Builders of car-body welding fixtures hold sheet panels against fixed rests while robots weld them. They need a pneumatic power clamp with one side arm, square to the clamp's body when closed. It must grip hard, stay shut if the air fails, open by hand without air, and live among weld spatter without regreasing. Tooling must not slam at either end of the swing, and the setter adjusts this on site.

We sell through automation dealers, who stock few variants, so one clamp must mount by either side and take the tooling and switches that customers already own. It is a premium product: a stopped welding line costs more than a clamp, but dealers do compare prices.

We have sawing, turning, milling, broaching, grinding and assembly. Regional suppliers offer castings, forgings, sheet cutting, extrusions, mouldings, heat treatment and coatings.

| Item | Target or limit |
|---|---|
| Volume | 2,000 a year |
| Arm opening | 97° |
| Clamping torque at 5 bar | 380 N m, reached within the last half degree; tooling is shimmed |
| Holding torque, locked, no air | 1,000 N m |
| Swing | at most 1 s each way |
| Tooling | 2 kg; face 70 mm ahead of the pivot axis; seven holes at 15 mm pitch, M10 clearance and 8 H7 in turn, the outermost (M10) 157 mm out; pressure block centred 142 mm out |
| Mounting | four M10 on 45 × 55 mm, on each of two faces 54 mm apart; 12 H7 seats, 5 mm deep, for hollow dowels |
| Air | 4 to 6 bar, remote 5/2 valve, two G1/4 hoses |
| End switches | inductive, 26 mm probe; G3/8 port between two M6 holes 35 mm apart |
| Envelope, closed, with arm | 500 × 270 × 100 mm |
| Mass | 10 kg |

---

## What the panel asks of the shaft

Two load cases rule. Clamping needs 380 N m at 5 bar, which is 380 / 0.142 = 2.7 kN at the pressure block. Holding needs 1,000 N m without air, or 7.0 kN at the same place. The structure must also stand 6 bar.

## Getting 380 N m from a small cylinder

A plain crank of 32 mm would need 12 kN of piston force, so a 175 mm bore at 5 bar. That breaks the 100 mm thickness, and it lets go when the air fails. A toggle solves both: its links stand almost square to the rod at the end of the stroke, so torque climbs steeply and then locks.

Torque is piston force × crank radius / tan(link angle from square). Friction in the crank's 17 mm pivot, taken at 0.15, costs asin(0.15 × 8.5 / 34) = 2.1° of that angle. What remains sets the shim window, the panel travel over which 380 N m is available.

| Choice | Taken | Rejected | Why it loses |
|---|---|---|---|
| Drive | toggle | plain crank | 175 mm bore, no lock |
| Bore | 63 mm: 1,560 N, 0.6 mm window | 50 mm: 980 N | 0.15 mm window, too fine to shim |
| | | 80 mm: 2,510 N | 61% more air for a window nobody needs |
| Crank | 31.75 mm | 25 mm | 20 kN on each roller when holding, above its 17.5 kN rating |
| Side load of links | rollers in tracks | the rod alone | 12 kN some 150 mm beyond its bush: over 4,000 MPa in a 16 mm rod |
| | | sliding shoes | friction of 0.1 × 12 kN eats 1.2 of 1.56 kN |
| Head | two forged steel halves | milled from solid | a 6.2 kg block for a half of about 2 kg |

A 70 mm stroke with 34 mm links turns the crank 97°.

## Locking, and letting go again

The rollers land on the ends of their tracks 0.4 mm past dead centre. The piston is then still 2 mm from the front block, so cylinder lengths have no say in the lock. A flat on the crank lands on a hardened stop block. Its pad is picked in 0.02 mm grades, so the toggle wedges the crank by about 0.04 mm and takes up the play.

Opening a 12 kN lock takes 12 kN × tan(2.8°) = 0.6 kN. The rod side gives 1.17 kN at 4 bar.

Without air, a plunger in the nose drives the rod end back 7.5 mm. It needs the same 0.6 kN, which takes a mallet, not a thumb. The links then stand 12° from square, well beyond the friction angle, and the arm opens by hand.

## Where 1,000 N m goes

The links carry 1,000 / 0.03175 = 31.5 kN together, 15.7 kN each.

- **Rollers:** each has a full-complement needle cup of 17.5 kN static rating, a margin of 1.1. The 28 mm tyre presses the track at about 2.0 GPa, so tyre and track are both hardened steel.
- **Links:** 15.75 kN on a waist of 15.7 × 3.8 mm is 264 MPa.
- **Crank bush:** 12 kN on 17 × 8.5 mm is 83 MPa when clamping; 31.5 kN makes it 218 MPa, at rest, when holding.
- **Shaft bearings:** the cups sit 28.5 mm apart and the arm overhangs. The arm-side cup sees 15.7 kN from the links and 7.0 × 50.75 / 28.5 = 12.5 kN from the arm at right angles, together 20 kN. Its rating is about 22 kN.
- **Shaft hexagon:** 1,000 N m / (0.189 × 23.94³) is about 385 MPa in shear.
- **Arm:** at the innermost hole, 7.04 kN × 75 mm / 1,725 mm³ = 306 MPa.

The arm lies flat against the head, 0.5 mm clear. A thicker arm would add overhang and load that cup further.

## Stopping 2 kg of tooling softly

A 22 mm sleeve on each side of the piston enters a lip ring in the end block. It traps air over the last 24 mm of opening and 22 mm of closing. That air leaves past a needle screw, adjustable from shut to four turns. The sleeves are steel, so the end switches sense them across a gap of about 1 mm.

## Pieces and how they are made

| Piece | Material | Process and what it asks |
|---|---|---|
| Housing halves | C45 | forged with 4° draft and 2 mm edge radii; stock on joint, flange and pads; milled, tracks hardened and ground |
| Crank shaft | 16MnCr5 | forged with its lever, turned, milled, case hardened, ground |
| Stop block | 16MnCr5 | milled, case hardened, ground to grade |
| Arm | 42CrMo4, tempered | cut from plate, milled, socket broached, hub slit |
| Links | C45 | laser cut, reamed, hardened, ground |
| Pins, bushes, rollers | 100Cr6 | turned, hardened, ground |
| Rod end | 42CrMo4 | milled from flat bar of its own section |
| Piston rod | C45 | turned, ground, chromed |
| Tie rods, plunger | C45 | turned, blackened |
| End blocks | 6061-T6 | milled from square bar |
| Tube | 6061-T6 | bored, honed, hard anodised |
| Piston, needle keepers | 6061-T6 | turned |
| Sleeves, shaft cap | 11SMnPb30 | turned; rear sleeve broached |
| Rod bush | phosphor bronze | turned in one chucking |
| Needles | brass C360 | turned, slotted, nickel plated |

Two thousand a year carries forging dies for the head and crank, but no tooling for the cylinder parts.

Bought parts are the needle cups, bronze thrust washers, seals, guide band, dowels, spring pin, screws, nuts, washers, plugs and label.

## Hoses and switches

Both hoses enter the fixed end blocks, so no hose moves. The rear port closes the clamp and the front port opens it. Spare ports on two more faces are plugged. The clamp has no wiring of its own. Sealing plugs close the switch seats until the customer fits switches.

## Building and servicing it

1. Press the lower shaft bearing, lay in one roller, and lower the greased linkage with its rod.
2. Try stop-block grades while the head is open. Add the plunger and second roller, then close with two dowels and six screws. One dowel enters a slot, so any two halves pair.
3. Slide on the front block, then the front sleeve, piston, rear sleeve, tube and rear block. Draw them up with four tie rods.
4. Clamp the arm on its hexagon with one M10 screw at 80 N m.

Undoing the four tie nuts opens the cylinder for new piston seals. For the rod seal, the piston must also come off the rod. The head stays closed.

## Check against the brief

| Target | Verdict |
|---|---|
| 97° opening | met, 97° |
| 380 N m at 5 bar | met by calculation about a quarter degree before closed, crank pivot friction included; to be tested |
| 1,000 N m locked | to be tested; rollers and arm-side cup have thin margins, so before release the cup's maker must confirm its rating; the hexagon's margin against yield is still to be worked out, and if it has none, the shaft needs a stronger steel |
| Swing in 1 s | 0.5 s at 140 mm/s; to be tested with cushions set |
| Tooling pattern, 2 kg | pattern met; cushioning at 2 kg to be tested |
| Mounting | met on both sides; the bracket must fit between the flange ears behind the pad and the shaft cap or arm ahead of it, which stand higher |
| Air, switches | met: G1/4 ports, standard switch seats; 6 bar puts only 0.6 × 63 / 7 = 5.4 MPa in the tube's wall |
| Lock and release without air | provided; to be tested; buyers must be asked whether a mallet will do, or the plunger needs a lever |
| Weld spatter, no regreasing | closed head with O-rings at shaft and plunger, greased for life; to be tested |
| Envelope | met, 441 × 243 × 91 mm |
| Mass | estimated 8.5 kg; to be weighed |
| 2,000 a year, cost | processes suit the volume; not costed |

These weak spots stay open:

- The crank's eye has only 3 mm of wall round its bush. I estimate a fatigue margin of 1.4 at a steady 6 bar, so the endurance test should look there for fretting. Its stress under the 31.5 kN of holding is still to be worked out; if that is too high, the eye must grow.
- Some milled edges on head and end blocks stay square and need breaking by hand.
- Two housing screws stand close to a wall, which leaves little room for a driving spindle; a slim one must be found, or the screws moved.

design.py (build123d, millimetres) builds the pieces and their assembly, and ends with product, the parts list, where each made piece names the folder of its shop programs. Its other words: bodies: what moves as one, the first standing still; joins: how the copies of a body hold; joints: a tree, each at 0 in the pose drawn; after: joints that move first; holds_by: the pair that keeps a setting, or hand, or load; stops: copies that meet at the end of a range; loops: pins that close a linkage; order: each copy with the way it comes from, and how far; show: about six seconds of the product at work; stands: false if it is held, hung or bolted down; mounted: what a wall, door or bench holds; part_of: the larger machine; yearly: how many are made in a year; spec: the ratings, loads, sizes and flows of such a product; drives: what moves each axis; tools: tool points with their payload; tolerances: datums, sizes and fits that matter, by piece. Part 1 of 2:

FILE: design.py
"""Enclosed pneumatic power clamp, 63 bore, with one side arm that opens 97 degrees.

 x runs along the piston rod from the joint between cylinder and head,
y from the rod toward the output shaft, z along that shaft."""
import functools
from math import acos, asin, atan2, cos, degrees, hypot, radians, sin, sqrt, tan

from build123d import *


AXIS_Z = 48  # height of the rod line and of the head's joint face

# Threads: major diameter, pitch, tap drill
M6, M8, M10 = (6, 1, 5), (8, 1.25, 6.8), (10, 1.5, 8.5)
M12_FINE = (12, 1.25, 10.8)
G1_4, G3_8 = (13.157, 1.337, 11.8), (16.662, 1.337, 15.25)  # ISO 228 pipe threads
LEAD_IN, BREAK, SEAL_LEAD = 0.5, 0.3, 30  # the last is the angle of a lead-in that a seal passes
PRESS, PLAY = 0.04, 0.04

# Toggle linkage
SHAFT_X, SHAFT_Y = 128, 34
CRANK = 31.75
OVER_CENTRE, STROKE = 0.4, 70  # the rollers land on the ends of their tracks just past dead centre, where the toggle locks
SLIDER_X = SHAFT_X + CRANK + OVER_CENTRE
ROLLER_D, ROLLER_W = 28, 12
ROLLER_CUP_BORE, ROLLER_CUP_D = 14, 20  # full-complement drawn cup HN1412 in each roller
ROLLER_BORE = ROLLER_CUP_D - 0.03  # the cup's press fit
PIVOT, BUSH_D, BUSH_LEAD, BUSH_GROOVE = 17, 20, 0.25, (1, 0.3)  # grease groove: width, depth
BUSH_BORE = PIVOT + 0.03  # it closes by about 0.025 as the bush is pressed in
LINK_BORE, LINK_LEAD = 14.2, BREAK  # it passes over the roller's raceway without touching
PIVOT_D, PIN_SEAT_D, RACE_D = PIVOT - 0.03, LINK_BORE + PRESS, ROLLER_CUP_BORE - 0.02  # the steps of the pins
LINK = SHAFT_Y + (BUSH_BORE - PIVOT_D) / 2  # closed, the links stand square to the rod and have taken up the crank bush's play
EYE_R, CRANK_EYE_R, EYE_T = 12.5, 13, 10  # eyes of rod end and crank
LINK_R, LINK_T, LINK_WAIST_R = 12, 3.8, 25  # ground from 4 plate; the waist clears the thrust bearings
LINK_Z = EYE_T / 2 + 0.1  # the pins' shoulders, on which the links are pressed home
ROLLER_Z = LINK_Z + LINK_T + 0.3
ROD_END_LEN, ROD_END_T, TONGUE_LEN = 48, 18, 14  # lengths from the pin
ROD_END_TAP, ROD_END_DRILL = 19.5, 28.5
# The lock pin passes beside the rod, through a groove round its nose, so it goes in wherever the thread comes tight
LOCK_PIN_D, LOCK_PIN_LEN, LOCK_PIN_IN, LOCK_GROOVE_D = 4, 16, 22, 7
LOCK_GROOVE_W = LOCK_PIN_D + 0.2
LOCK_PIN_AT = (LOCK_PIN_IN - ROD_END_LEN, (LOCK_GROOVE_D + LOCK_GROOVE_W) / 2)

DRAFT, EDGE_R, STOCK, FLANGE_STOCK = 4, 2, 1.5, 4
HEAD_LEN, NECK_LEN, NECK_HALF = 188, 83, 39.5
BACK_Y, NOSE_BEVEL = -33, (25, 17)
BOSS_R, NOSE_R = 24, 17
SIDE_Z, PAD_Z, PAD_FROM, PAD_STOCK = 24, 27, 17, 1
EAR_Z, EAR_T, EAR_SLOPE, WEB_Z, WEB_HALF = 43, 11, 10, 37, 19
NOTCH_X, NOTCH_Y, NOTCH_Z, NOTCH_R = (105, 149), -17, 16, 6
SEAT_D, SEAT_Z = 38, 25  # faced seat round the shaft bore
MOUNT_X, MOUNT_PITCH, MOUNT_TAP = 47, (45, 55), 22  # side mounting pattern, 4 x M10
MOUNT_SEAT_D, MOUNT_SEAT = 12, 5  # each mounting hole begins as a 12 H7 seat for a hollow dowel, which takes the clamping reaction
ROOM_Z, ROOM_HALF, ROOM_FROM, ROOM_TO, ROOM_R = 9.4, 15.5, 12, 175.5, 6.5
ROOM_HUB_R, ROOM_FAR, ROOM_CORNER, ROOT_R = 20.5, 15.5, (1.5, 6), 0.5  # the corner passes between crank eye and corner screw
TRACK_PLAY, TRACK_Z, TRACK_RUN_OUT = 0.1, ROLLER_Z + ROLLER_W + 0.3, 1.5  # the play is all on the unloaded side
TRACK_FLANK, TRACK_FROM, TRACK_END = -ROLLER_D / 2, SLIDER_X - STROKE - TRACK_RUN_OUT - ROLLER_D / 2, SLIDER_X + ROLLER_D / 2
PILOT_D, PILOT_LEN, ROD_WAY_D = 28, 6, 20
PILOT_DEPTH = PILOT_LEN + 0.2  # its floor keeps the rod bush in the block
SCREW_LEN, SCREW_SEAT, SCREW_CLEAR, SCREW_RECESS = 30, 17.5, 6.6, 11
SCREW_TAP, SCREW_DRILL = 15, 18
NOTCH_SCREW, NOTCH_SEAT = (114, -24.5), 15
CORNER_SCREW, CORNER_SCREW_LEN = (170, 50), 40  # its tip shows on top
RELIEF_FROM, RELIEF_R = (161, 40), 9  # step for its head in the lower half
UNDER_SCREWS = [(MOUNT_X, -28), (MOUNT_X, 28), (96, 27), (159, -23.5)]
TOP_SEATS, UNDER_SEATS = {NOTCH_SCREW: NOTCH_SEAT}, dict.fromkeys([*UNDER_SCREWS, CORNER_SCREW], SCREW_SEAT)
DOWELS, DOWEL_D, DOWEL_LEN = [(10, -27), (181, 22)], 6, 16
DOWEL_REAM, DOWEL_DRILL, TOP_DOWELS = 8.5, 10, DOWELS[1:]
DOWEL_BAND, DOWEL_SLOT = (0, 0.02), (8, DOWEL_D + 0.03)  # limits of the round holes; length and width of the upper half's rear one
# The stop block's back bears on its pockets, and its pad stands free between them, so that every grade of pad goes in
STOP_X, STOP_FACE, STOP_LEN, STOP_W, STOP_H, STOP_PLAY = 151, 14, 14, 5.5, 28, 0.1  # the crank's flat, from the shaft
STOP_PAD, STOP_PAD_H = 0.5, 12
STOP_BITE = 0.04  # the locked toggle wedges the crank on the pad by this much; of the grades, 0.02 apart, the middle one is drawn
STOP_AT = (STOP_X, SHAFT_Y + STOP_FACE + STOP_PAD + STOP_W / 2)
PLUNGER_D, BUTTON_D, BUTTON_T, BUTTON_SEAT_D = 10, 16, 2, 17  # pressed home, the button lies flush in its seat
PLUNGER_TRAVEL = 8  # it leaves the links 12 degrees from square, well beyond their friction angle
COLLAR_D, PLUNGER_STEM, PLUNGER_GAP = 13, PLUNGER_D - 0.1, 0.5  # the gap is to the rod end, clamp closed

# Output shaft and arm
JOURNAL_D, CUP_D, CUP_W = 28.575, 34.925, 9.5  # drawn-cup needle bearing B-186
CUP_BAND = (-0.023, 0.013)  # of its seat, which is never wider than the cup's maker allows
THRUST_D, THRUST_T = 38.1, 3.2  # sintered bronze thrust washer 1 1/8 x 1 1/2 x 1/8
CUP_Z = ROOM_Z + 0.1
MOUTH_D, LIP_D, LIP_Z = 33.7, 29.2, 23  # room of the shaft's O-ring and the lip that keeps it
HUB_R, HUB_Z = 19, ROOM_Z - THRUST_T - 0.05  # the crank's thrust shoulders
SHAFT_TOP, THRUST_FACE_D = 21, 37
HEX_AF, HEX_LEN, HEX_RUN_OUT, HEX_PLAY = 24, 18, 3, 0.06  # the flats run out in a radius; the arm's slit hub closes the play
STUB_D, STUB_SEAT_D = 27.2, 28  # over the hexagon's corners, which pass inside the O-ring, and the arm's recess round the run-out
CAP_D, CAP_T = 42, 3
CAP_SPIGOT, CAP_TIGHT, CAP_BORE = 3.5, 0.08, 31  # a thin skirt, which gives as a core plug's does
ARM_Z, ARM_T, ARM_LEN = SEAT_Z + 0.5, 22, 168
ARM_OFFSET, BLADE_W, BLADE_FROM = 70, 30, 54
ARM_HUB_R, LUG_Y, SLIT_W = 24, 32, 2  # the hub is slit through a lug
ARM_OUTER, ARM_INNER, HEEL_R, THROAT_R, THROAT_X, ARM_EDGE = 15, 18, 36, 10, 62, 1
ARM_HOLES, ARM_PITCH, ARM_END, ARM_SCREW_D, ARM_DOWEL_D = 7, 15, 11, 10.5, 8  # tooling face: M10 screws and 8 H7 dowels in turn
ARM_SCREW_Y, ARM_SCREW_LEN, ARM_SCREW_CLEAR = 20, 40, 11  # one M10 of class 12.9 draws the slit shut, at 80 N m
ARM_SPOT_D, ARM_SPOT, ARM_TAP, ARM_DRILL = 17, 1, 44, 47  # depths from the lug's side
SHAFT_END = -ARM_Z - ARM_T
SHAFT_D = JOURNAL_D - 0.03
STUB_Z = -ARM_Z - (SHAFT_D - STUB_D) / 2 / tan(radians(SEAL_LEAD))  # foot of the cone that lifts the O-ring and seats the arm

# Cylinder
BLOCK, REAR_LEN, FRONT_LEN = 76, 38, 46
TUBE_D, TUBE_LEN = 70, 116
BORE = 63
TUBE_LEAD = (1.2, 1.6)  # lead-in for the seals: on the diameter, and long
TIE_PITCH, TIE_IN = 56, 12
TIE_OUT, TIE_CLEAR, TIE_WASHER_T = 13, 8.5, 1.6
TIE_TAP, TIE_DRILL, TIE_THREAD, TIE_LEAD = 14, 17, 15, 0.9
SPIGOT_D, SPIGOT_LEN = BORE - 0.1, 8
TUBE_GROOVE_D, TUBE_GROOVE_W, TUBE_GROOVE_AT = 59, 3.2, 2.5  # for O-ring 58 x 2.5
PORT_IN, PORT_MOUTH = 16, 1  # air ports G1/4, ISO 228
PORT_TAP, PORT_DRILL = 13, 30
SWITCH_PITCH, SWITCH_TAP, SWITCH_DRILL = 35, 9, 12  # seat of an end-of-stroke switch with a 26 mm probe
CUSHION_D, CUSHION_DEPTH = 27, 33  # from the spigot's face
RING_D, RING_W, RING_AT = 30, 7, 2  # cushion ring's groove
NEEDLE_Y, NEEDLE_D, NEEDLE_SUNK = -17, 7, 5
KEEPER_D, KEEPER_BORE, KEEPER_T, KEEPER_TIGHT, KEEPER_LEAD = 10, 5, 2, 0.05, 0.2  # a ring pressed in over the needle stops it four turns open
NEEDLE_BORE, NEEDLE_TAP, NEEDLE_DRILL, NEEDLE_SEAT_D = 12, 22, 26, 3  # depths from the block's top
NEEDLE_HEAD_D, NEEDLE_HEAD, NEEDLE_THREAD, NEEDLE_STEM, NEEDLE_LEN = NEEDLE_D - 0.1, 5.5, 14, 19.2, 24  # depths below its top
NEEDLE_STEM_D, NEEDLE_TIP_D, NEEDLE_GROOVE, NEEDLE_SLOT = 3.4, 1, (4.5, 2, 2.5), (1, 1.5)  # groove: root, width, start
BLEED_Z, BLEED_D = 14, 3
ROD_NOMINAL, ROD_CLEAR = 16, 16.5
ROD_D = ROD_NOMINAL - 0.05
ROD_BUSH_IN, ROD_SEAL_D, ROD_SEAL_W, ROD_SEAL_LEAD = 12, 24, 6, 0.8
PISTON_GAP = 2  # to the front block, clamp closed: the cylinder's lengths have no say in the toggle's lock
PISTON_LEN = TUBE_LEN - 2 * SPIGOT_LEN - STROKE - PISTON_GAP
PISTON_D, PISTON_BOSS_D, PISTON_BOSS = BORE - 0.5, 38, 1
CUP_ROOT_D, CUP_GROOVE_W, CUP_FROM = 53, 4.5, 4  # piston seals
BAND_ROOT_D, BAND_W = 60, 6.3
PISTON_GROOVES = [(CUP_ROOT_D, CUP_FROM, CUP_GROOVE_W), (BAND_ROOT_D, (PISTON_LEN - BAND_W) / 2, BAND_W),
                  (CUP_ROOT_D, PISTON_LEN - CUP_FROM - CUP_GROOVE_W, CUP_GROOVE_W)]  # root, start, width
PISTON_RING_D, PISTON_RING_W, PISTON_RELIEF = 15.2, 2.7, 7
SPANNER_PITCH, SPANNER_D, SPANNER_DEPTH = 30, 4, 5
SLEEVE_D, SLEEVE_LEN, SLEEVE_BORE, SLEEVE_TAPER = 22, 30, 12.1, 5
KEY_AF, KEY_DEPTH, KEY_PILOT_D, KEY_PILOT = 12, 8, 12.5, 11  # the rear sleeve's socket for a 12 hexagon key
ROD_THREAD, ROD_NOSE, ROD_IN_SLEEVE, ROD_RELIEF_D, ROD_RELIEF_W = 17, 27, 16, 10, 3
ROD_LEAD, ROD_REAR_THREAD = (1.2, 2), 40  # lead-in for the rod seal: on the diameter, and long
PLUG_D, PLUG_T = 22, 3
PLUG_LEN, PLUG_RING_D, PLUG_RING_W = 9, 20.6, 1.15  # recess for O-ring 17 x 1.5
O_RINGS = {"Tube": (58, 2.5), "Piston": (12, 2), "Needle": (4.5, 1.5), "Plug": (17, 1.5), "Shaft": (28, 3), "Plunger": (7.5, 1.5)}  # bore, cord
LABEL_X, LABEL_LEN, LABEL_W = -101, 54, 28

# Places that follow from these, clamp closed
TUBE_X = -FRONT_LEN - TUBE_LEN
REAR_X = TUBE_X - REAR_LEN
PISTON_X = -FRONT_LEN - SPIGOT_LEN - PISTON_GAP - PISTON_LEN
ROD_X = PISTON_X - ROD_IN_SLEEVE
ROD_STEP = ROD_IN_SLEEVE + PISTON_LEN + SLEEVE_LEN
ROD_SHOULDER = SLIDER_X - ROD_END_LEN - ROD_X
TIE_LEN = TIE_OUT - REAR_X + TIE_IN
PLUNGER_X = SLIDER_X + EYE_R + PLUNGER_GAP
COLLAR_T = ROOM_TO - PLUNGER_X
BUTTON_AT = HEAD_LEN - BUTTON_T + PLUNGER_TRAVEL - PLUNGER_X
PLUNGER_GROOVE = (7.5, 2, COLLAR_T + PLUNGER_TRAVEL + 0.2)  # root, width and start, for its O-ring
NEEDLE_SEATED = NEEDLE_STEM + (NEEDLE_LEN - NEEDLE_STEM) * (NEEDLE_STEM_D - NEEDLE_SEAT_D) / (NEEDLE_STEM_D - NEEDLE_TIP_D)
NEEDLE_LIFT = NEEDLE_DRILL - NEEDLE_SUNK - NEEDLE_SEATED  # off its seat as drawn, one turn
PORTS_X = (TUBE_X - PORT_IN, PORT_IN - FRONT_LEN)
LINK_LEAN = degrees(asin(OVER_CENTRE / LINK))
CRANK_PIN_X, CRANK_PIN_Y = SHAFT_X + CRANK, LINK * cos(radians(LINK_LEAN))
TIES = [(y * TIE_PITCH / 2, z * TIE_PITCH / 2) for y in (-1, 1) for z in (-1, 1)]
MOUNTS = [(MOUNT_X + x * MOUNT_PITCH[0] / 2, y * MOUNT_PITCH[1] / 2) for x in (-1, 1) for y in (-1, 1)]
ARM_HOLE_Y = [ARM_LEN - ARM_END - k * ARM_PITCH for k in range(ARM_HOLES)]


def half_section(points):
    """The sketch of a turned piece, from (diameter, z) corners."""
    with BuildSketch(Plane.XZ) as section:
        with BuildLine():
            Polyline([(d / 2, z) for d, z in points], close=True)
        make_face()
    return section.sketch


def ring_section(bore, outside, length, lead=LEAD_IN):
    """A plain ring on z = 0 with its four edges chamfered."""
    return half_section([(bore + 2 * lead, 0), (outside - 2 * lead, 0), (outside, lead), (outside, length - lead),
                         (outside - 2 * lead, length), (bore + 2 * lead, length), (bore, length - lead), (bore, lead)])


def lead_in_hole(d, depth, lead=LEAD_IN):
    CounterSinkHole(d / 2, d / 2 + lead, depth, counter_sink_angle=90)


def bore(d, depth):
    Cylinder(d / 2, depth, align=(Align.CENTER, Align.CENTER, Align.MAX), mode=Mode.SUBTRACT)


def tapered_mouth(d, depth, lead):
    """A bore with the long lead-in that a seal needs."""
    bore(d, depth)
    Cone(d / 2, d / 2 + lead, lead / tan(radians(SEAL_LEAD)), align=(Align.CENTER, Align.CENTER, Align.MAX), mode=Mode.SUBTRACT)


def tapped_hole(thread, tap_depth, drill_depth, lead=LEAD_IN):
    lead_in_hole(thread[0], tap_depth, lead)
    bore(thread[2], drill_depth)


def facing(point, normal):
    """The place of a hole's mouth on a face that looks along normal."""
    return Plane(origin=point, z_dir=normal).location


def shoulder_roots(part, z):
    """The inside corners of the two shoulders that lie z from a turned piece's middle."""
    return part.edges().filter_by(GeomType.CIRCLE).filter_by_position(Axis.Z, -z - 0.01, z + 0.01).group_by(SortBy.RADIUS)[0]


def round_corners(sketch, radii):
    """Fillets the corner nearest each (x, y) with its radius."""
    for corner, radius in radii.items():
        fillet(sketch.vertices().sort_by_distance((*corner, 0))[0], radius)


# ---------------------------------------------------------------- head

def head_outline():
    """The head at its joint line, with stock behind the flange."""
    rear = -FLANGE_STOCK
    step_out, step_in = (NECK_LEN - 3, -NECK_HALF), (NECK_LEN + 4, BACK_Y)
    bevel_from, bevel_to = (HEAD_LEN - NOSE_BEVEL[0], BACK_Y), (HEAD_LEN, BACK_Y + NOSE_BEVEL[1])
    nose = (HEAD_LEN, SHAFT_Y + BOSS_R)
    throat = (SHAFT_X - sqrt(BOSS_R ** 2 - (NECK_HALF - SHAFT_Y) ** 2), NECK_HALF)
    with BuildSketch() as outline:
        with BuildLine():
            Polyline(throat, (rear, NECK_HALF), (rear, -NECK_HALF), step_out, step_in, bevel_from, bevel_to, nose, (SHAFT_X, nose[1]))
            RadiusArc((SHAFT_X, nose[1]), throat, -BOSS_R)
        make_face()
        round_corners(outline, {step_out: 6, step_in: 5, bevel_from: 12, bevel_to: 7, nose: NOSE_R, throat: 3})
    return outline.sketch


def head_profile():
    """The heights of one half along the rod: ears, mounting pad, side."""
    neck = PAD_Z + PAD_STOCK
    root = (EAR_T + (EAR_Z - neck) * tan(radians(EAR_SLOPE)), neck)
    crest, brow, foot = (EAR_T, EAR_Z), (NECK_LEN - 2, neck), (NECK_LEN + 4, SIDE_Z)
    with BuildSketch(Plane.XZ) as profile:
        with BuildLine():
            Polyline((-10, 0), (HEAD_LEN + 5, 0), (HEAD_LEN + 5, SIDE_Z), foot, brow, root, crest, (-10, EAR_Z), close=True)
        make_face()
        round_corners(profile, {crest: 2.5, root: 3, brow: 4, foot: 4})
    return profile.sketch


@functools.cache
def housing_forging():
    """The upper half as it leaves the dies, with stock on joint face, flange, pad and shaft seat."""
    with BuildPart() as forging:
        extrude(head_outline(), EAR_Z + 1, taper=DRAFT)
        extrude(head_profile(), 2 * NECK_HALF, both=True, mode=Mode.INTERSECT)
        with BuildSketch(Plane.XY.offset(NOTCH_Z)):
            with Locations((sum(NOTCH_X) / 2, NOTCH_Y - 15)):
                RectangleRounded(NOTCH_X[1] - NOTCH_X[0], 30, NOTCH_R)
        extrude(amount=SIDE_Z, taper=-DRAFT, mode=Mode.SUBTRACT)
        floor = forging.faces().filter_by(Plane.XY).sort_by(Axis.Z)[1]
        fillet(floor.edges().sort_by(Axis.Y)[1:], EDGE_R)
        walls = [f for f in forging.faces() if abs(f.normal_at().Z - sin(radians(DRAFT))) < 0.01 and f.center().X > 0]
        crowns = [f for f in forging.faces() if f.normal_at().Z > 0.1 and f.center().Z > NOTCH_Z + EDGE_R]
        fillet([e for f in walls for e in f.edges() if any(e in c.edges() for c in crowns)], EDGE_R)
        with BuildSketch(Plane.YZ.offset(-10)) as gap:
            with Locations((0, WEB_Z)):
                Trapezoid(2 * WEB_HALF + 6, 10, 73, rotation=180, align=(Align.CENTER, Align.MAX))
            fillet(gap.vertices().group_by(Axis.Y)[0], 3)
        extrude(amount=30, mode=Mode.SUBTRACT)
        with Locations((SHAFT_X, SHAFT_Y, SIDE_Z)):
            Cone(SEAT_D / 2 + 1, SEAT_D / 2 - 1, 2 * (SEAT_Z - SIDE_Z), align=(Align.CENTER, Align.CENTER, Align.MIN))
        extrude(head_outline(), -STOCK, taper=DRAFT)
    return forging.part


def room_outline():
    """The room in which rod end, links and crank move."""
    shelf, corner = (CRANK_PIN_X + ROOM_CORNER[0], SHAFT_Y + ROOM_FAR), (ROOM_TO, SHAFT_Y + ROOM_CORNER[1])
    hub = (SHAFT_X + sqrt(ROOM_HUB_R ** 2 - ROOM_FAR ** 2), shelf[1])
    behind = SHAFT_X - ROOM_HUB_R
    ends = [(ROOM_FROM, ROOM_HALF), (ROOM_FROM, -ROOM_HALF), (ROOM_TO, -ROOM_HALF)]
    with BuildSketch() as room:
        with BuildLine():
            Polyline((behind, SHAFT_Y), (behind, ROOM_HALF), *ends, corner, shelf, hub)
            RadiusArc(hub, (behind, SHAFT_Y), -ROOM_HUB_R)
        make_face()
        round_corners(room, {(behind, ROOM_HALF): ROOM_R, corner: 12, shelf: 12, **dict.fromkeys(ends, ROOM_R)})
    return room.sketch


def track_outline(stock=0):
    with BuildSketch() as track:
        with Locations((TRACK_FROM, TRACK_FLANK + stock)):
            RectangleRounded(TRACK_END - TRACK_FROM, ROLLER_D + TRACK_PLAY - stock, ROOM_R, align=Align.MIN)
    return track.sketch


def stop_outline(play=0):
    """The stop block or, with play at its ends and front, its pocket."""
    with BuildSketch() as outline:
        with Locations((0, -play / 2)):
            SlotOverall(STOP_LEN + play, STOP_W + play)
    return outline.sketch


def stop_pad_outline():
    """The pad on the stop block's middle, which stands out toward the crank."""
    flat, face, foot = (STOP_LEN - STOP_W) / 2, STOP_W / 2 + STOP_PAD + STOP_BITE, 0.35 * STOP_W
    with BuildSketch() as outline:
        Polygon((-flat - foot, -foot), (-flat, -face), (flat, -face), (flat + foot, -foot), align=None)
    return outline.sketch


def dowel_slot_outline():
    """It points at the nose dowel, which alone locates the halves, so their distance is free and any two halves pair."""
    rear, nose = DOWELS
    with BuildSketch() as slot:
        with Locations(rear):
            SlotOverall(*DOWEL_SLOT, rotation=degrees(atan2(nose[1] - rear[1], nose[0] - rear[0])))
    return slot.sketch


def screw_depths(place):
    """Of thread and drill; the holes in the notch and in the corner go through."""
    through = {NOTCH_SCREW: NOTCH_Z, CORNER_SCREW: SIDE_Z}.get(place)
    return (through + 2.5, through + 4.5) if through else (SCREW_TAP, SCREW_DRILL)


def relief_outline():
    with BuildSketch() as relief:
        with Locations(RELIEF_FROM):
            RectangleRounded(4 * RELIEF_R, 3 * RELIEF_R, RELIEF_R, align=Align.MIN)
    return relief.sketch


def housing_half(bolted, tapped, reamed, mouth):
    """One machined half, outside up. bolted: {place: seat} of the screws whose heads it takes; tapped: places of the others; reamed: of its round dowel holes."""
    down = (0, 0, -1)
    with BuildPart() as half:
        add(housing_forging())
        split(bisect_by=Plane.XY)
        split(bisect_by=Plane.YZ)
        with Locations((PAD_FROM, 0, PAD_Z)):
            Box(NECK_LEN, 2 * BLOCK, 5, align=(Align.MIN, Align.CENTER, Align.MIN), mode=Mode.SUBTRACT)
        with Locations((SHAFT_X, SHAFT_Y, SEAT_Z + 5)):
            bore(SEAT_D + 5, 5)
        for outline, depth in ((room_outline(), ROOM_Z), (track_outline(), TRACK_Z)):
            extrude(outline, depth, mode=Mode.SUBTRACT)
            fillet(half.edges(Select.LAST).group_by(Axis.Z)[-1], ROOT_R)
        extrude(Pos(Z=ROOM_Z) * offset(track_outline(), LEAD_IN, mode=Mode.PRIVATE), LEAD_IN, taper=45, mode=Mode.SUBTRACT)
        stop_pocket = Pos(STOP_AT) * stop_outline(STOP_PLAY)
        extrude(stop_pocket, STOP_H / 2 + STOP_PLAY, mode=Mode.SUBTRACT)
        extrude(offset(stop_pocket, LEAD_IN, mode=Mode.PRIVATE), LEAD_IN, taper=45, mode=Mode.SUBTRACT)
        with Locations(facing((SHAFT_X, SHAFT_Y, ROOM_Z), down)):
            lead_in_hole(CUP_D, CUP_Z + CUP_W - ROOM_Z)
            bore(MOUTH_D, LIP_Z - ROOM_Z)
        with Locations((SHAFT_X, SHAFT_Y, SEAT_Z)):
            lead_in_hole(mouth, SEAT_Z, BREAK)
        with Locations(facing((HEAD_LEN + 1, 0, 0), (1, 0, 0))):
            bore(PLUNGER_D, HEAD_LEN + 2 - ROOM_TO)
            bore(BUTTON_SEAT_D, BUTTON_T + 1)
        with Locations(facing((0, 0, 0), (-1, 0, 0))):
            lead_in_hole(PILOT_D, PILOT_DEPTH)
            bore(ROD_WAY_D, ROOM_FROM + 2)
        with Locations([facing((0, y, z), (-1, 0, 0)) for y, z in TIES if z > 0]):
            tapped_hole(M8, TIE_TAP, TIE_DRILL)
        with Locations([(x, y, PAD_Z) for x, y in MOUNTS]):
            lead_in_hole(MOUNT_SEAT_D, MOUNT_SEAT, BREAK)
            tapped_hole(M10, MOUNT_TAP, PAD_Z)
        with Locations([facing((x, y, 0), down) for x, y in reamed]):
            lead_in_hole(DOWEL_D, DOWEL_REAM)
            bore(DOWEL_D - 0.2, DOWEL_DRILL)
        for place, seat in bolted.items():
            with Locations((*place, PAD_Z)):
                CounterBoreHole(SCREW_CLEAR / 2, SCREW_RECESS / 2, PAD_Z - seat, PAD_Z)
        for place in tapped:
            with Locations(facing((*place, 0), down)):
                tapped_hole(M6, *screw_depths(place))
    return half.part


def make_upper_housing():
    with BuildPart() as half:
        add(housing_half(TOP_SEATS, UNDER_SEATS, TOP_DOWELS, MOUTH_D))
        extrude(dowel_slot_outline(), DOWEL_REAM, mode=Mode.SUBTRACT)
        extrude(offset(dowel_slot_outline(), LEAD_IN, mode=Mode.PRIVATE), LEAD_IN, taper=45, mode=Mode.SUBTRACT)
        with Locations((*CORNER_SCREW, SIDE_Z)):
            lead_in_hole(M6[0], SIDE_Z, 2 * LEAD_IN)
    return half.part


def make_lower_housing():
    with BuildPart() as half:
        add(housing_half(UNDER_SEATS, TOP_SEATS, DOWELS, LIP_D))
        extrude(Pos(Z=SCREW_SEAT) * relief_outline(), SIDE_Z, mode=Mode.SUBTRACT)
        mirror(about=Plane.XY, mode=Mode.REPLACE)
    return half.part


def make_stop_block():
    with BuildPart() as block:
        extrude(stop_outline(), STOP_H / 2, both=True)
        chamfer(block.edges().filter_by(Plane.XY), LEAD_IN)
        extrude(stop_pad_outline(), STOP_PAD_H / 2, both=True)
    return block.part


def make_shaft_cap():
    spigot = MOUTH_D + CAP_TIGHT
    with BuildPart() as cap:
        revolve(half_section([(0, 0), (CAP_BORE, 0), (CAP_BORE, -CAP_SPIGOT), (spigot - 1, -CAP_SPIGOT), (spigot, LEAD_IN - CAP_SPIGOT),
                              (spigot, 0), (CAP_D, 0), (CAP_D, CAP_T), (0, CAP_T)]), Axis.Z)
        fillet(cap.edges().sort_by(Axis.Z)[-1], EDGE_R)
    return cap.part


def make_release_plunger():
    stem, (root, width, start), end = PLUNGER_STEM, PLUNGER_GROOVE, BUTTON_AT + BUTTON_T
    with BuildPart() as plunger:
        revolve(half_section([(0, 0), (COLLAR_D - 1, 0), (COLLAR_D, LEAD_IN), (COLLAR_D, COLLAR_T), (stem, COLLAR_T),
                              (stem, start), (root, start), (root, start + width), (stem, start + width), (stem, BUTTON_AT),
                              (BUTTON_D, BUTTON_AT), (BUTTON_D, end - LEAD_IN), (BUTTON_D - 2 * LEAD_IN, end), (0, end)]), Axis.Z)
    return plunger.part


# ---------------------------------------------------------------- linkage

def crank_outline():
    """The lever: hub, eye, and the flat that lands on the stop block."""
    with BuildSketch() as lever:
        with BuildLine():
            hub = CenterArc((0, 0), HUB_R, 0, 360, mode=Mode.PRIVATE)
            eye = CenterArc((CRANK, 0), CRANK_EYE_R, 0, 360, mode=Mode.PRIVATE)
            lean = degrees(asin((HUB_R - CRANK_EYE_R) / CRANK))
            lug = (CRANK - 4, STOP_FACE)
            off_lug = degrees(atan2(STOP_FACE, -4) - acos(CRANK_EYE_R / hypot(4, STOP_FACE)))
            root = (sqrt(HUB_R ** 2 - STOP_FACE ** 2), STOP_FACE)
            flank = Line(hub @ ((270 + lean) / 360), eye @ ((270 + lean) / 360))
            ThreePointArc(flank @ 1, eye @ 0, eye @ (off_lug / 360))
            Polyline(eye @ (off_lug / 360), lug, root)
            ThreePointArc(root, hub @ 0.5, flank @ 0)
        make_face()
        round_corners(lever, {root: 10})
    return lever.sketch


def hexagon(across_flats):
    with BuildSketch() as outline:
        RegularPolygon(across_flats / 2, 6, major_radius=False)
    return outline.sketch


def make_crank_shaft():
    with BuildPart() as shaft:
        revolve(half_section([(0, SHAFT_END), (STUB_D - 2, SHAFT_END), (STUB_D, SHAFT_END + 1), (STUB_D, STUB_Z), (SHAFT_D, -ARM_Z), (SHAFT_D, -HUB_Z),
                              (THRUST_FACE_D, -HUB_Z), (THRUST_FACE_D, HUB_Z), (SHAFT_D, HUB_Z), (SHAFT_D, SHAFT_TOP - 1),
                              (SHAFT_D - 2, SHAFT_TOP), (0, SHAFT_TOP)]), Axis.Z)
        fillet(shoulder_roots(shaft, HUB_Z), ROOT_R)
        extrude(crank_outline(), EYE_T / 2, both=True)
        with BuildSketch(Plane.YZ):
            with Locations(((HEX_AF - HEX_PLAY) / 2, SHAFT_END + HEX_LEN + HEX_RUN_OUT)):
                RectangleRounded(HEX_AF, 2 * HEX_LEN, HEX_RUN_OUT, align=(Align.MIN, Align.MAX))
        flat = extrude(amount=HEX_AF / 2, both=True, mode=Mode.PRIVATE)
        with PolarLocations(0, 6):
            add(flat, mode=Mode.SUBTRACT)
        with Locations((CRANK, 0, EYE_T / 2)):
            lead_in_hole(BUSH_D, EYE_T)
    return shaft.part


def link_outline():
    lean = asin(LINK / 2 / (LINK_R + LINK_WAIST_R))
    x, y = LINK_R * cos(lean), LINK_R * sin(lean)
    with BuildSketch() as outline:
        with BuildLine():
            ThreePointArc((-x, y), (0, -LINK_R), (x, y))
            RadiusArc((x, y), (x, LINK - y), LINK_WAIST_R)
            ThreePointArc((x, LINK - y), (0, LINK + LINK_R), (-x, LINK - y))
            RadiusArc((-x, LINK - y), (-x, y), LINK_WAIST_R)
        make_face()
    return outline.sketch


def make_link():
    with BuildPart() as link:
        extrude(link_outline(), LINK_T)
        with Locations((0, 0, LINK_T), (0, LINK, LINK_T)):
            lead_in_hole(LINK_BORE, LINK_T, LINK_LEAD)
        with Locations(facing((0, 0, 0), (0, 0, -1)), facing((0, LINK, 0), (0, 0, -1))):
            lead_in_hole(LINK_BORE, LINK_T, LINK_LEAD)
    return link.part


def pin(d, length, lead):
    with BuildPart() as part:
        Cylinder(d / 2, length, align=(Align.CENTER, Align.CENTER, Align.MIN))
        chamfer(part.edges().filter_by(GeomType.CIRCLE), lead)
    return part.part


def shouldered_pin(tip):
    """A pivot between two shoulders and a link's seat beyond each; tip: the corners from that seat outward."""
    half = [(PIVOT_D, LINK_Z - BREAK), (PIVOT_D - 2 * BREAK, LINK_Z), (PIN_SEAT_D, LINK_Z), *tip, (0, tip[-1][1])]
    with BuildPart() as part:
        revolve(half_section([*[(d, -z) for d, z in reversed(half)], *half]), Axis.Z)
        fillet(shoulder_roots(part, LINK_Z), LINK_LEAD)
    return part.part


def make_roller_pin():
    end = ROLLER_Z + ROLLER_W
    return shouldered_pin([(PIN_SEAT_D, LINK_Z + LINK_T - LINK_LEAD), (RACE_D, ROLLER_Z), (RACE_D, end - LEAD_IN), (RACE_D - 2 * LEAD_IN, end)])


def make_crank_pin():
    end = LINK_Z + LINK_T
    return shouldered_pin([(PIN_SEAT_D, end - BREAK), (PIN_SEAT_D - 2 * BREAK, end)])


def make_pivot_bush():
    """As long as its eye, so that a flat punch presses it flush. It is phosphated, and its groove is filled with MoS2 grease."""
    width, depth = BUSH_GROOVE
    with BuildPart() as bush:
        revolve(ring_section(BUSH_BORE, BUSH_D + PRESS, EYE_T, BUSH_LEAD), Axis.Z)
        with Locations((0, 0, (EYE_T + width) / 2)):
            bore(PIVOT + 2 * depth, width)
    return bush.part


def make_track_roller():
    """A hardened tyre, as wide as the needle cup that is pressed into it."""
    with BuildPart() as roller:
        revolve(ring_section(ROLLER_BORE, ROLLER_D, ROLLER_W), Axis.Z)
    return roller.part


def rod_end_outline():
    with BuildSketch() as outline:
        Circle(EYE_R)
        Rectangle(ROD_END_LEN, 2 * EYE_R, align=(Align.MAX, Align.CENTER))
    return outline.sketch


def make_rod_end():
    """Origin on the roller pin."""
    with BuildPart() as end:
        extrude(rod_end_outline(), ROD_END_T / 2, both=True)
        with Locations((-TONGUE_LEN, 0, (EYE_T + ROD_END_T) / 2), (-TONGUE_LEN, 0, -(EYE_T + ROD_END_T) / 2)):
            Box(ROD_END_LEN, ROD_END_LEN, ROD_END_T, align=(Align.MIN, Align.CENTER, Align.CENTER), mode=Mode.SUBTRACT)
        with Locations((0, 0, EYE_T / 2)):
            lead_in_hole(BUSH_D, EYE_T)
        with Locations(facing((-ROD_END_LEN, 0, 0), (-1, 0, 0))):
            tapped_hole(M12_FINE, ROD_END_TAP, ROD_END_DRILL)
        with Locations((*LOCK_PIN_AT, ROD_END_T / 2)):
            lead_in_hole(LOCK_PIN_D, ROD_END_T, BREAK)
    return end.part


# ---------------------------------------------------------------- arm

def arm_blank_outline():
    """The arm as cut from plate, round the shaft's axis, with stock on the blade."""
    outer, inner = radians(ARM_OUTER), radians(ARM_INNER)
    face, back, tip = ARM_OFFSET + BLADE_W + STOCK, ARM_OFFSET - STOCK, ARM_LEN + STOCK
    below, behind, lug = (ARM_HUB_R * sin(outer), -ARM_HUB_R * cos(outer)), (-ARM_HUB_R, 0), (-ARM_HUB_R, LUG_Y)
    above = ((LUG_Y - ARM_HUB_R / cos(inner)) / tan(inner), LUG_Y)
    heel = (face, face * tan(outer) - ARM_HUB_R / cos(outer))
    throat = (THROAT_X, THROAT_X * tan(inner) + ARM_HUB_R / cos(inner))
    ledge = BLADE_FROM + STOCK
    with BuildSketch() as blank:
        with BuildLine():
            Polyline(below, heel, (face, tip), (back, tip), (back, ledge), (THROAT_X, ledge), throat, above, lug, behind)
            ThreePointArc(behind, (0, -ARM_HUB_R), below)
        make_face()
        round_corners(blank, {heel: HEEL_R, throat: THROAT_R, above: THROAT_R, lug: 3})
    return blank.sketch


def make_arm():
    """Origin on the shaft's axis, in the face toward the head."""
    face = ARM_OFFSET + BLADE_W
    with BuildPart() as arm:
        extrude(arm_blank_outline(), -ARM_T)
        chamfer(arm.edges().filter_by(Plane.XY), ARM_EDGE)
        split(bisect_by=Plane.YZ.offset(face), keep=Keep.BOTTOM)
        split(bisect_by=Plane.XZ.offset(-ARM_LEN))
        with Locations((ARM_OFFSET, BLADE_FROM)):
            Box(BLADE_W, ARM_LEN, 3 * ARM_T, align=(Align.MAX, Align.MIN, Align.CENTER), mode=Mode.SUBTRACT)
        extrude(hexagon(HEX_AF), -ARM_T, mode=Mode.SUBTRACT)
        tapered_mouth(STUB_SEAT_D, ARM_T - HEX_LEN, (SHAFT_D - STUB_SEAT_D) / 2)
        with Locations((0, 0, HEX_LEN - ARM_T)):
            lead_in_hole(HEX_AF - 1, 1, 2 * LEAD_IN)
        Box(SLIT_W, 2 * LUG_Y, 3 * ARM_T, align=(Align.CENTER, Align.MIN, Align.CENTER), mode=Mode.SUBTRACT)
        with Locations(facing((-ARM_HUB_R, ARM_SCREW_Y, -ARM_T / 2), (-1, 0, 0))):
            bore(ARM_SPOT_D, ARM_SPOT)
            bore(ARM_SCREW_CLEAR, ARM_HUB_R)
            bore(M10[0], ARM_TAP)
            bore(M10[2], ARM_DRILL)
        for k, y in enumerate(ARM_HOLE_Y):
            with Locations(facing((face, y, -ARM_T / 2), (1, 0, 0)), facing((ARM_OFFSET, y, -ARM_T / 2), (-1, 0, 0))):
                lead_in_hole(ARM_DOWEL_D if k % 2 else ARM_SCREW_D, BLADE_W)
    return arm.part


# ---------------------------------------------------------------- cylinder

def end_block(length):
    """What both blocks share. The tube's end lies at x = 0, the spigot points to +x."""
    half = BLOCK / 2
    with BuildPart() as block:
        Box(length, BLOCK, BLOCK, align=(Align.MAX, Align.CENTER, Align.CENTER))
        chamfer(block.edges().filter_by(Axis.X), LEAD_IN)
        groove_to, mouth = TUBE_GROOVE_AT + TUBE_GROOVE_W, SPIGOT_LEN
        spigot = half_section([(0, 0), (SPIGOT_D, 0), (SPIGOT_D, TUBE_GROOVE_AT), (TUBE_GROOVE_D, TUBE_GROOVE_AT), (TUBE_GROOVE_D, groove_to),
                               (SPIGOT_D, groove_to), (SPIGOT_D, mouth - LEAD_IN), (SPIGOT_D - 1, mouth), (0, mouth)])
        revolve(Rot(Y=90) * spigot, Axis.X)
        with Locations(facing((mouth, 0, 0), (1, 0, 0))):
            lead_in_hole(CUSHION_D, CUSHION_DEPTH)
        with Locations(facing((mouth - RING_AT, 0, 0), (1, 0, 0))):
            bore(RING_D, RING_W)
        with Locations([facing((0, y, z), (1, 0, 0)) for y, z in TIES]):
            bore(TIE_CLEAR, length)
        # Air port on top, and spare ones below and behind
        with Locations([facing((-PORT_IN, half * y, half * z), (0, y, z)) for y, z in ((0, 1), (1, 0), (0, -1))]):
            tapped_hole(G1_4, PORT_TAP, PORT_DRILL, PORT_MOUTH)
        # Switch seat
        with Locations(facing((-PORT_IN, -half, 0), (0, -1, 0))):
            tapped_hole(G3_8, PORT_TAP, PORT_DRILL)
        with Locations([facing((-PORT_IN, -half, z * SWITCH_PITCH / 2), (0, -1, 0)) for z in (-1, 1)]):
            tapped_hole(M6, SWITCH_TAP, SWITCH_DRILL, BREAK)
        # The cushion's air comes from the spigot's face, passes the needle and leaves by the switch port
        with Locations((-PORT_IN, NEEDLE_Y, half)):
            lead_in_hole(KEEPER_D, KEEPER_T, BREAK)
            bore(M6[0], NEEDLE_TAP)
            bore(M6[2], NEEDLE_DRILL)
            bore(NEEDLE_SEAT_D, half)
        with Locations((-PORT_IN, NEEDLE_Y, half - KEEPER_T)):
            lead_in_hole(NEEDLE_D, NEEDLE_BORE - KEEPER_T)
        with Locations(facing((mouth, NEEDLE_Y, BLEED_Z), (1, 0, 0))):
            bore(BLEED_D, mouth + PORT_IN)
    return block.part


def make_rear_block():
    return end_block(REAR_LEN)


def make_front_block():
    with BuildPart() as block:
        add(end_block(FRONT_LEN))
        mirror(about=Plane.YZ, mode=Mode.REPLACE)
        with Locations(facing((FRONT_LEN, 0, 0), (1, 0, 0))):
            lead_in_hole(PILOT_D, ROD_BUSH_IN)
            bore(ROD_CLEAR, FRONT_LEN)
        with Locations(facing((FRONT_LEN - ROD_BUSH_IN, 0, 0), (1, 0, 0))):
            tapered_mouth(ROD_SEAL_D, ROD_SEAL_W, ROD_SEAL_LEAD)
    return block.part


def make_tube():
    flare, length = TUBE_LEAD
    with BuildPart() as tube:
        revolve(half_section([(BORE + flare, 0), (TUBE_D, 0), (TUBE_D, TUBE_LEN), (BORE + flare, TUBE_LEN),
                              (BORE, TUBE_LEN - length), (BORE, length)]), Axis.Z)
    return tube.part


def make_tie_rod():
    with BuildPart() as rod:
        Cylinder(M8[0] / 2, TIE_LEN, align=(Align.CENTER, Align.CENTER, Align.MIN))
        chamfer(rod.edges().filter_by(GeomType.CIRCLE), TIE_LEAD)
    return rod.part


def make_piston():
    near, far = PISTON_BOSS, PISTON_LEN - PISTON_BOSS
    grooves = [p for root, z, w in PISTON_GROOVES for p in ((PISTON_D, z), (root, z), (root, z + w), (PISTON_D, z + w))]
    with BuildPart() as piston:
        revolve(half_section([(0, 0), (PISTON_BOSS_D, 0), (PISTON_BOSS_D + 2, near), (PISTON_D - 1, near), (PISTON_D, near + LEAD_IN), *grooves,
                              (PISTON_D, far - LEAD_IN), (PISTON_D - 1, far), (PISTON_BOSS_D + 2, far), (PISTON_BOSS_D, PISTON_LEN), (0, PISTON_LEN)]), Axis.Z)
        with Locations((0, 0, PISTON_LEN)):
            lead_in_hole(PISTON_RING_D, PISTON_RING_W, BREAK)
            bore(M12_FINE[0] + 0.5, PISTON_RELIEF)
            bore(M12_FINE[0], PISTON_LEN)
        with Locations([facing((x * SPANNER_PITCH / 2, 0, 0), (0, 0, -1)) for x in (-1, 1)]):
            bore(SPANNER_D, SPANNER_DEPTH)
    return piston.part


def make_piston_rod():
    thread, nose, groove = M12_FINE[0], ROD_RELIEF_D, LOCK_PIN_IN - LOCK_GROOVE_W / 2
    front = [(ROD_D, 0), (nose, 0), (nose, ROD_RELIEF_W), (thread, ROD_RELIEF_W), (thread, ROD_THREAD - 1), (nose, ROD_THREAD),
             (nose, groove), (LOCK_GROOVE_D, groove), (LOCK_GROOVE_D, groove + LOCK_GROOVE_W), (nose, groove + LOCK_GROOVE_W),
             (nose, ROD_NOSE - LEAD_IN), (nose - 2 * LEAD_IN, ROD_NOSE), (0, ROD_NOSE)]
    with BuildPart() as rod:
        revolve(half_section([(0, 0), (thread - 2, 0), (thread, 1), (thread, ROD_STEP), (ROD_D - ROD_LEAD[0], ROD_STEP), (ROD_D, ROD_STEP + ROD_LEAD[1]),
                              *[(d, ROD_SHOULDER + z) for d, z in front]]), Axis.Z)
    return rod.part


def sleeve(inside):
    """A cushion sleeve, which the end-of-stroke switch senses too. It bears on the piston at z = 0."""
    with BuildPart() as part:
        revolve(half_section([(0, 0), (SLEEVE_D, 0), (SLEEVE_D, SLEEVE_LEN - SLEEVE_TAPER), (SLEEVE_D - 2, SLEEVE_LEN), (0, SLEEVE_LEN)]), Axis.Z)
        with Locations((0, 0, SLEEVE_LEN)):
            lead_in_hole(inside, SLEEVE_LEN, BREAK)
    return part.part


def make_front_sleeve():
    return sleeve(SLEEVE_BORE)


def make_rear_sleeve():
    """The lock nut of the piston, which is itself screwed tight against the front sleeve. A key turns it, so its lead-in stays whole."""
    with BuildPart() as nut:
        add(sleeve(M12_FINE[0]))
        with Locations((0, 0, SLEEVE_LEN)):
            lead_in_hole(KEY_PILOT_D, KEY_PILOT, BREAK)
        socket(KEY_AF, SLEEVE_LEN, KEY_DEPTH)
    return nut.part


def make_rod_bush():
    """Shut in between front block and head, which it centres on each other. It pulls out by hand to free the rod seal."""
    with BuildPart() as bush:
        revolve(ring_section(ROD_NOMINAL, PILOT_D - PLAY, ROD_BUSH_IN + PILOT_LEN), Axis.Z)
    return bush.part


def make_cushion_needle():
    head, (root, width, start) = NEEDLE_HEAD_D, NEEDLE_GROOVE
    with BuildPart() as needle:
        revolve(half_section([(0, 0), (head, 0), (head, -start), (root, -start), (root, -start - width), (head, -start - width), (head, -NEEDLE_HEAD),
                              (root, -NEEDLE_HEAD), (root, -NEEDLE_HEAD - width), (M6[0], -NEEDLE_HEAD - width),
                              (M6[0], 0.7 - NEEDLE_THREAD), (M6[0] - 1.4, -NEEDLE_THREAD), (NEEDLE_STEM_D, -NEEDLE_THREAD),
                              (NEEDLE_STEM_D, -NEEDLE_STEM), (NEEDLE_TIP_D, -NEEDLE_LEN), (0, -NEEDLE_LEN)]), Axis.Z)
        Box(NEEDLE_D, NEEDLE_SLOT[0], 2 * NEEDLE_SLOT[1], mode=Mode.SUBTRACT)
    return needle.part


def make_needle_keeper():
    outside = KEEPER_D + KEEPER_TIGHT
    with BuildPart() as keeper:
        revolve(half_section([(KEEPER_BORE, 0), (outside - 2 * KEEPER_LEAD, 0), (outside, KEEPER_LEAD), (outside, KEEPER_T), (KEEPER_BORE, KEEPER_T)]), Axis.Z)
    return keeper.part


# ---------------------------------------------------------------- bought parts

def ring(inside, outside, length, lead=BREAK):
    with BuildPart() as part:
        revolve(ring_section(inside, outside, length, lead), Axis.Z)
    return part.part


def make_o_ring(use):
    inside, cord = O_RINGS[use]
    with BuildPart() as part:
        Torus((inside + cord) / 2, cord / 2)
    return part.part


def lip_seal(inside, outside, length):
    """A U-cup with its heel on z = 0; the lips are drawn free, 0.5 a side beyond its nominal size."""
    middle = (inside + outside) / 2
    with BuildPart() as seal:
        revolve(half_section([(inside + 0.2, 0), (outside - 0.2, 0), (outside + 1, length - 0.5), (outside - 1.4, length), (middle, length * 0.45),
                              (inside + 1.4, length), (inside - 1, length - 0.5)]), Axis.Z)
    return seal.part


# Needle bearings are each drawn as one ring, and cups, dowels and spring pin at their fitted size
def make_needle_bearing():
    return ring(JOURNAL_D, CUP_D, CUP_W)


def make_thrust_bearing():
    return ring(JOURNAL_D + 0.1, THRUST_D, THRUST_T)


def make_roller_bearing():
    return ring(ROLLER_CUP_BORE, ROLLER_CUP_D, ROLLER_W)


def make_dowel():
    return pin(DOWEL_D, DOWEL_LEN, 0.6)


def make_lock_pin():
    return pin(LOCK_PIN_D, LOCK_PIN_LEN, 0.4)


def make_tie_washer():
    return ring(8.4, 16, TIE_WASHER_T, 0.1)


def make_piston_seal():
    return lip_seal(CUP_ROOT_D, BORE, CUP_GROOVE_W - 0.25)


def make_rod_seal():
    return lip_seal(ROD_NOMINAL, ROD_SEAL_D, ROD_SEAL_W - 0.5)


def make_wear_band():
    return ring(BAND_ROOT_D, BORE - 0.06, BAND_W - 0.2, 0.2)


def make_cushion_ring():
    """Its lip lets air in past the sleeve, and shuts against air that leaves."""
    with BuildPart() as seal:
        revolve(half_section([(SLEEVE_D + 1, 0), (RING_D, 0), (RING_D, RING_W), (CUSHION_D, RING_W), (CUSHION_D - 1, 2),
                              (SLEEVE_D + 1, RING_W - 0.5), (SLEEVE_D - 0.8, RING_W - 1)]), Axis.Z)
    return seal.part

def socket(across_flats, top, depth):
    extrude(Pos(0, 0, top) * hexagon(across_flats), -depth, mode=Mode.SUBTRACT)


def cap_screw(d, length, head_d, key, key_depth):
    """ISO 4762."""
    with BuildPart() as screw:
        revolve(half_section([(0, -length), (0.8 * d, -length), (d, 0.1 * d - length), (d, 0), (head_d, 0), (head_d, 0.9 * d), (head_d - 1, d), (0, d)]), Axis.Z)
        socket(key, d, key_depth)
    return screw.part


def make_housing_screw():
    return cap_screw(M6[0], SCREW_LEN, 10, 5, 3.3)


def make_corner_screw():
    return cap_screw(M6[0], CORNER_SCREW_LEN, 10, 5, 3.3)


def make_arm_screw():
    return cap_screw(M10[0], ARM_SCREW_LEN, 16, 8, 5)


def make_tie_nut():
    with BuildPart() as nut:
        extrude(hexagon(13), 6.8)
        revolve(half_section([(8, 0), (13, 0), (15.1, 0.8), (15.1, 6), (13, 6.8), (8, 6.8)]), Axis.Z, mode=Mode.INTERSECT)
        revolve(half_section([(8, 6.8), (12.2, 6.8), (10.4, 9.2), (8, 9.2)]), Axis.Z)
    return nut.part


def make_switch_plug():
    with BuildPart() as plug:
        revolve(half_section([(0, -PLUG_LEN), (G3_8[0] - 2, -PLUG_LEN), (G3_8[0], 1 - PLUG_LEN), (G3_8[0], PLUG_RING_W), (PLUG_RING_D, PLUG_RING_W),
                              (PLUG_RING_D, 0), (PLUG_D, 0), (PLUG_D, PLUG_T - 0.8), (PLUG_D - 1.6, PLUG_T), (16, PLUG_T), (14, PLUG_T - 1), (0, PLUG_T - 1)]), Axis.Z)
        socket(8, PLUG_T, 8)
    return plug.part


def make_port_plug():
    # Its 1 in 16 taper, which wedges in the port's thread, is left out
    with BuildPart() as plug:
        revolve(half_section([(0, -PLUG_LEN - 1), (G1_4[0] - 2, -PLUG_LEN - 1), (G1_4[0], -PLUG_LEN), (G1_4[0], 0), (0, 0)]), Axis.Z)
        socket(7, 0, 5)
    return plug.part


def make_label():
    with BuildPart() as label:
        section = half_section([(TUBE_D, 0), (TUBE_D + 0.3, 0), (TUBE_D + 0.3, LABEL_LEN), (TUBE_D, LABEL_LEN)])
        wrap = degrees(2 * LABEL_W / TUBE_D)
        revolve(Rot(Z=180 - wrap / 2) * section, Axis.Z, wrap)
    return label.part


# ---------------------------------------------------------------- assembly

def at(x, y=0, z=0, turn=(0, 0, 0)):
    """A place measured from the rod line."""
    return Location((x, y, AXIS_Z + z), turn)


FORWARD, BACKWARD, DOWN, NEAR, FAR = (0, 90, 0), (0, -90, 0), (180, 0, 0), (90, 0, 0), (-90, 0, 0)


def crank_angle(slider_x):
    """The crank's angle from closed, with the roller pin at slider_x."""
    run, span = slider_x - SHAFT_X, hypot(slider_x - SHAFT_X, SHAFT_Y)
    return degrees(atan2(-SHAFT_Y, run) + acos((CRANK ** 2 + span ** 2 - LINK ** 2) / (2 * CRANK * span)))


OPENING = -crank_angle(SLIDER_X - STROKE)
LINK_SWING = 90 + LINK_LEAN - degrees(asin((SHAFT_Y - CRANK) / LINK))  # greatest as the crank points at the rod

if __name__ == "__main__":
    link, bush, screw, needle = make_link(), make_pivot_bush(), make_housing_screw(), make_cushion_needle()
    cup, thrust, roller, dowel = make_needle_bearing(), make_thrust_bearing(), make_track_roller(), make_dowel()
    roller_cup, keeper = make_roller_bearing(), make_needle_keeper()
    tie_rod, tie_nut, tie_washer = make_tie_rod(), make_tie_nut(), make_tie_washer()
    piston_seal, cushion_ring = make_piston_seal(), make_cushion_ring()
    tube_ring, needle_ring, plug_ring = make_o_ring("Tube"), make_o_ring("Needle"), make_o_ring("Plug")
    switch_plug, port_plug = make_switch_plug(), make_port_plug()
    tube_groove, needle_top = TUBE_GROOVE_AT + TUBE_GROOVE_W / 2, BLOCK / 2 - NEEDLE_SUNK
    ring_heel = SPIGOT_LEN - RING_AT - RING_W
    assembly = Compound(children=[
        at(0) * make_lower_housing(),  # Lower housing-1
        at(0) * make_upper_housing(),  # Upper housing-1
        at(*NOTCH_SCREW, NOTCH_SEAT) * screw,  # Housing screw-1
        *[at(*place, -SCREW_SEAT, DOWN) * screw for place in UNDER_SCREWS],  # Housing screw
        at(*CORNER_SCREW, -SCREW_SEAT, DOWN) * make_corner_screw(),  # Corner screw-1
        *[at(*place, -DOWEL_LEN / 2) * dowel for place in DOWELS],  # Dowel
        at(*STOP_AT) * make_stop_block(),  # Stop block-1
        *[at(SHAFT_X, SHAFT_Y, z) * cup for z in (-CUP_Z - CUP_W, CUP_Z)],  # Needle bearing
        *[at(SHAFT_X, SHAFT_Y, z) * thrust for z in (-ROOM_Z, ROOM_Z - THRUST_T)],  # Thrust bearing
        at(SHAFT_X, SHAFT_Y, -(CUP_Z + CUP_W + LIP_Z) / 2) * make_o_ring("Shaft"),  # Shaft O-ring-1
        at(SHAFT_X, SHAFT_Y, SEAT_Z) * make_shaft_cap(),  # Shaft cap-1
        at(PLUNGER_X, turn=FORWARD) * make_release_plunger(),  # Release plunger-1
        at(PLUNGER_X + PLUNGER_GROOVE[2] + PLUNGER_GROOVE[1] / 2, turn=FORWARD) * make_o_ring("Plunger"),  # Plunger O-ring-1
        at(SHAFT_X, SHAFT_Y) * make_crank_shaft(),  # Crank shaft-1
        at(SHAFT_X, SHAFT_Y, -ARM_Z) * make_arm(),  # Arm-1
        at(SHAFT_X - ARM_HUB_R + ARM_SPOT, SHAFT_Y + ARM_SCREW_Y, -ARM_Z - ARM_T / 2, BACKWARD) * make_arm_screw(),  # Arm screw-1
        *[at(SLIDER_X, 0, z, (0, 0, LINK_LEAN)) * link for z in (-LINK_Z - LINK_T, LINK_Z)],  # Link
        at(SLIDER_X) * make_roller_pin(),  # Roller pin-1
        at(CRANK_PIN_X, CRANK_PIN_Y) * make_crank_pin(),  # Crank pin-1
        *[at(x, y, -EYE_T / 2) * bush for x, y in ((SLIDER_X, 0), (CRANK_PIN_X, SHAFT_Y))],  # Pivot bush
        *[at(SLIDER_X, 0, z) * roller for z in (-ROLLER_Z - ROLLER_W, ROLLER_Z)],  # Track roller
        *[at(SLIDER_X, 0, z) * roller_cup for z in (-ROLLER_Z - ROLLER_W, ROLLER_Z)],  # Roller bearing
        at(SLIDER_X) * make_rod_end(),  # Rod end-1
        at(SLIDER_X + LOCK_PIN_AT[0], LOCK_PIN_AT[1], -LOCK_PIN_LEN / 2) * make_lock_pin(),  # Lock pin-1
        at(ROD_X, turn=FORWARD) * make_piston_rod(),  # Piston rod-1
        at(PISTON_X, turn=FORWARD) * make_piston(),  # Piston-1
        at(PISTON_X + PISTON_LEN, turn=FORWARD) * make_front_sleeve(),  # Front sleeve-1
        at(PISTON_X, turn=BACKWARD) * make_rear_sleeve(),  # Rear sleeve-1
        at(PISTON_X + PISTON_LEN - PISTON_RING_W / 2, turn=FORWARD) * make_o_ring("Piston"),  # Piston O-ring-1
        at(PISTON_X + CUP_FROM + CUP_GROOVE_W, turn=BACKWARD) * piston_seal,  # Piston seal-1
        at(PISTON_X + PISTON_LEN - CUP_FROM - CUP_GROOVE_W, turn=FORWARD) * piston_seal,  # Piston seal-2
        at(PISTON_X + (PISTON_LEN - BAND_W) / 2 + 0.1, turn=FORWARD) * make_wear_band(),  # Wear band-1
        at(-FRONT_LEN) * make_front_block(),  # Front block-1
        at(TUBE_X) * make_rear_block(),  # Rear block-1
        at(TUBE_X, turn=FORWARD) * make_tube(),  # Tube-1
        at(LABEL_X - LABEL_LEN / 2, turn=FORWARD) * make_label(),  # Label-1
        at(-ROD_BUSH_IN, turn=FORWARD) * make_rod_bush(),  # Rod bush-1
        at(-ROD_BUSH_IN, turn=BACKWARD) * make_rod_seal(),  # Rod seal-1
        at(TUBE_X + ring_heel, turn=FORWARD) * cushion_ring,  # Cushion ring-1
        at(-FRONT_LEN - ring_heel, turn=BACKWARD) * cushion_ring,  # Cushion ring-2
        *[at(x, turn=FORWARD) * tube_ring for x in (TUBE_X + tube_groove, -FRONT_LEN - tube_groove)],  # Tube O-ring
        *[at(x, NEEDLE_Y, needle_top) * needle for x in PORTS_X],  # Cushion needle
        *[at(x, NEEDLE_Y, needle_top - NEEDLE_GROOVE[2] - NEEDLE_GROOVE[1] / 2) * needle_ring for x in PORTS_X],  # Needle O-ring
        *[at(x, NEEDLE_Y, BLOCK / 2 - KEEPER_T) * keeper for x in PORTS_X],  # Needle keeper
        *[at(x, -BLOCK / 2, 0, NEAR) * switch_plug for x in PORTS_X],  # Switch port plug
        *[at(x, -(BLOCK + PLUG_RING_W) / 2, 0, NEAR) * plug_ring for x in PORTS_X],  # Plug O-ring
        *[at(x, BLOCK / 2 - 0.5, 0, FAR) * port_plug for x in PORTS_X],  # Spare port plug
        *[at(x, 0, 0.5 - BLOCK / 2, DOWN) * port_plug for x in PORTS_X],  # Spare port plug
        *[at(REAR_X - TIE_OUT, y, z, FORWARD) * tie_rod for y, z in TIES],  # Tie rod
        *[at(REAR_X, y, z, BACKWARD) * tie_washer for y, z in TIES],  # Tie washer
        *[at(REAR_X - TIE_WASHER_T, y, z, BACKWARD) * tie_nut for y, z in TIES],  # Tie nut
    ])


def copies(piece, count):
    return [f"{piece}-{k + 1}" for k in range(count)]


def made(folder, material, finish, *threads):
    return {"folder": folder, "material": material, "finish": finish, **({"threads": list(threads)} if threads else {})}


def bought(name, material, finish, grams, *threads, **more):
    return {"bought": name, "material": material, "finish": finish, "grams": grams, **({"threads": list(threads)} if threads else {}), **more}


def thread(size, male, start, end):
    return {"male": male, "d": size[0], "pitch": size[1], "from": list(start), "to": list(end)}


def put(what, way, travel):
    return {"put": [what] if isinstance(what, str) else what, "from": way, "travel": travel}


def stretched_on(*seals):
    return {"put": list(seals), "in_place": "opened"}
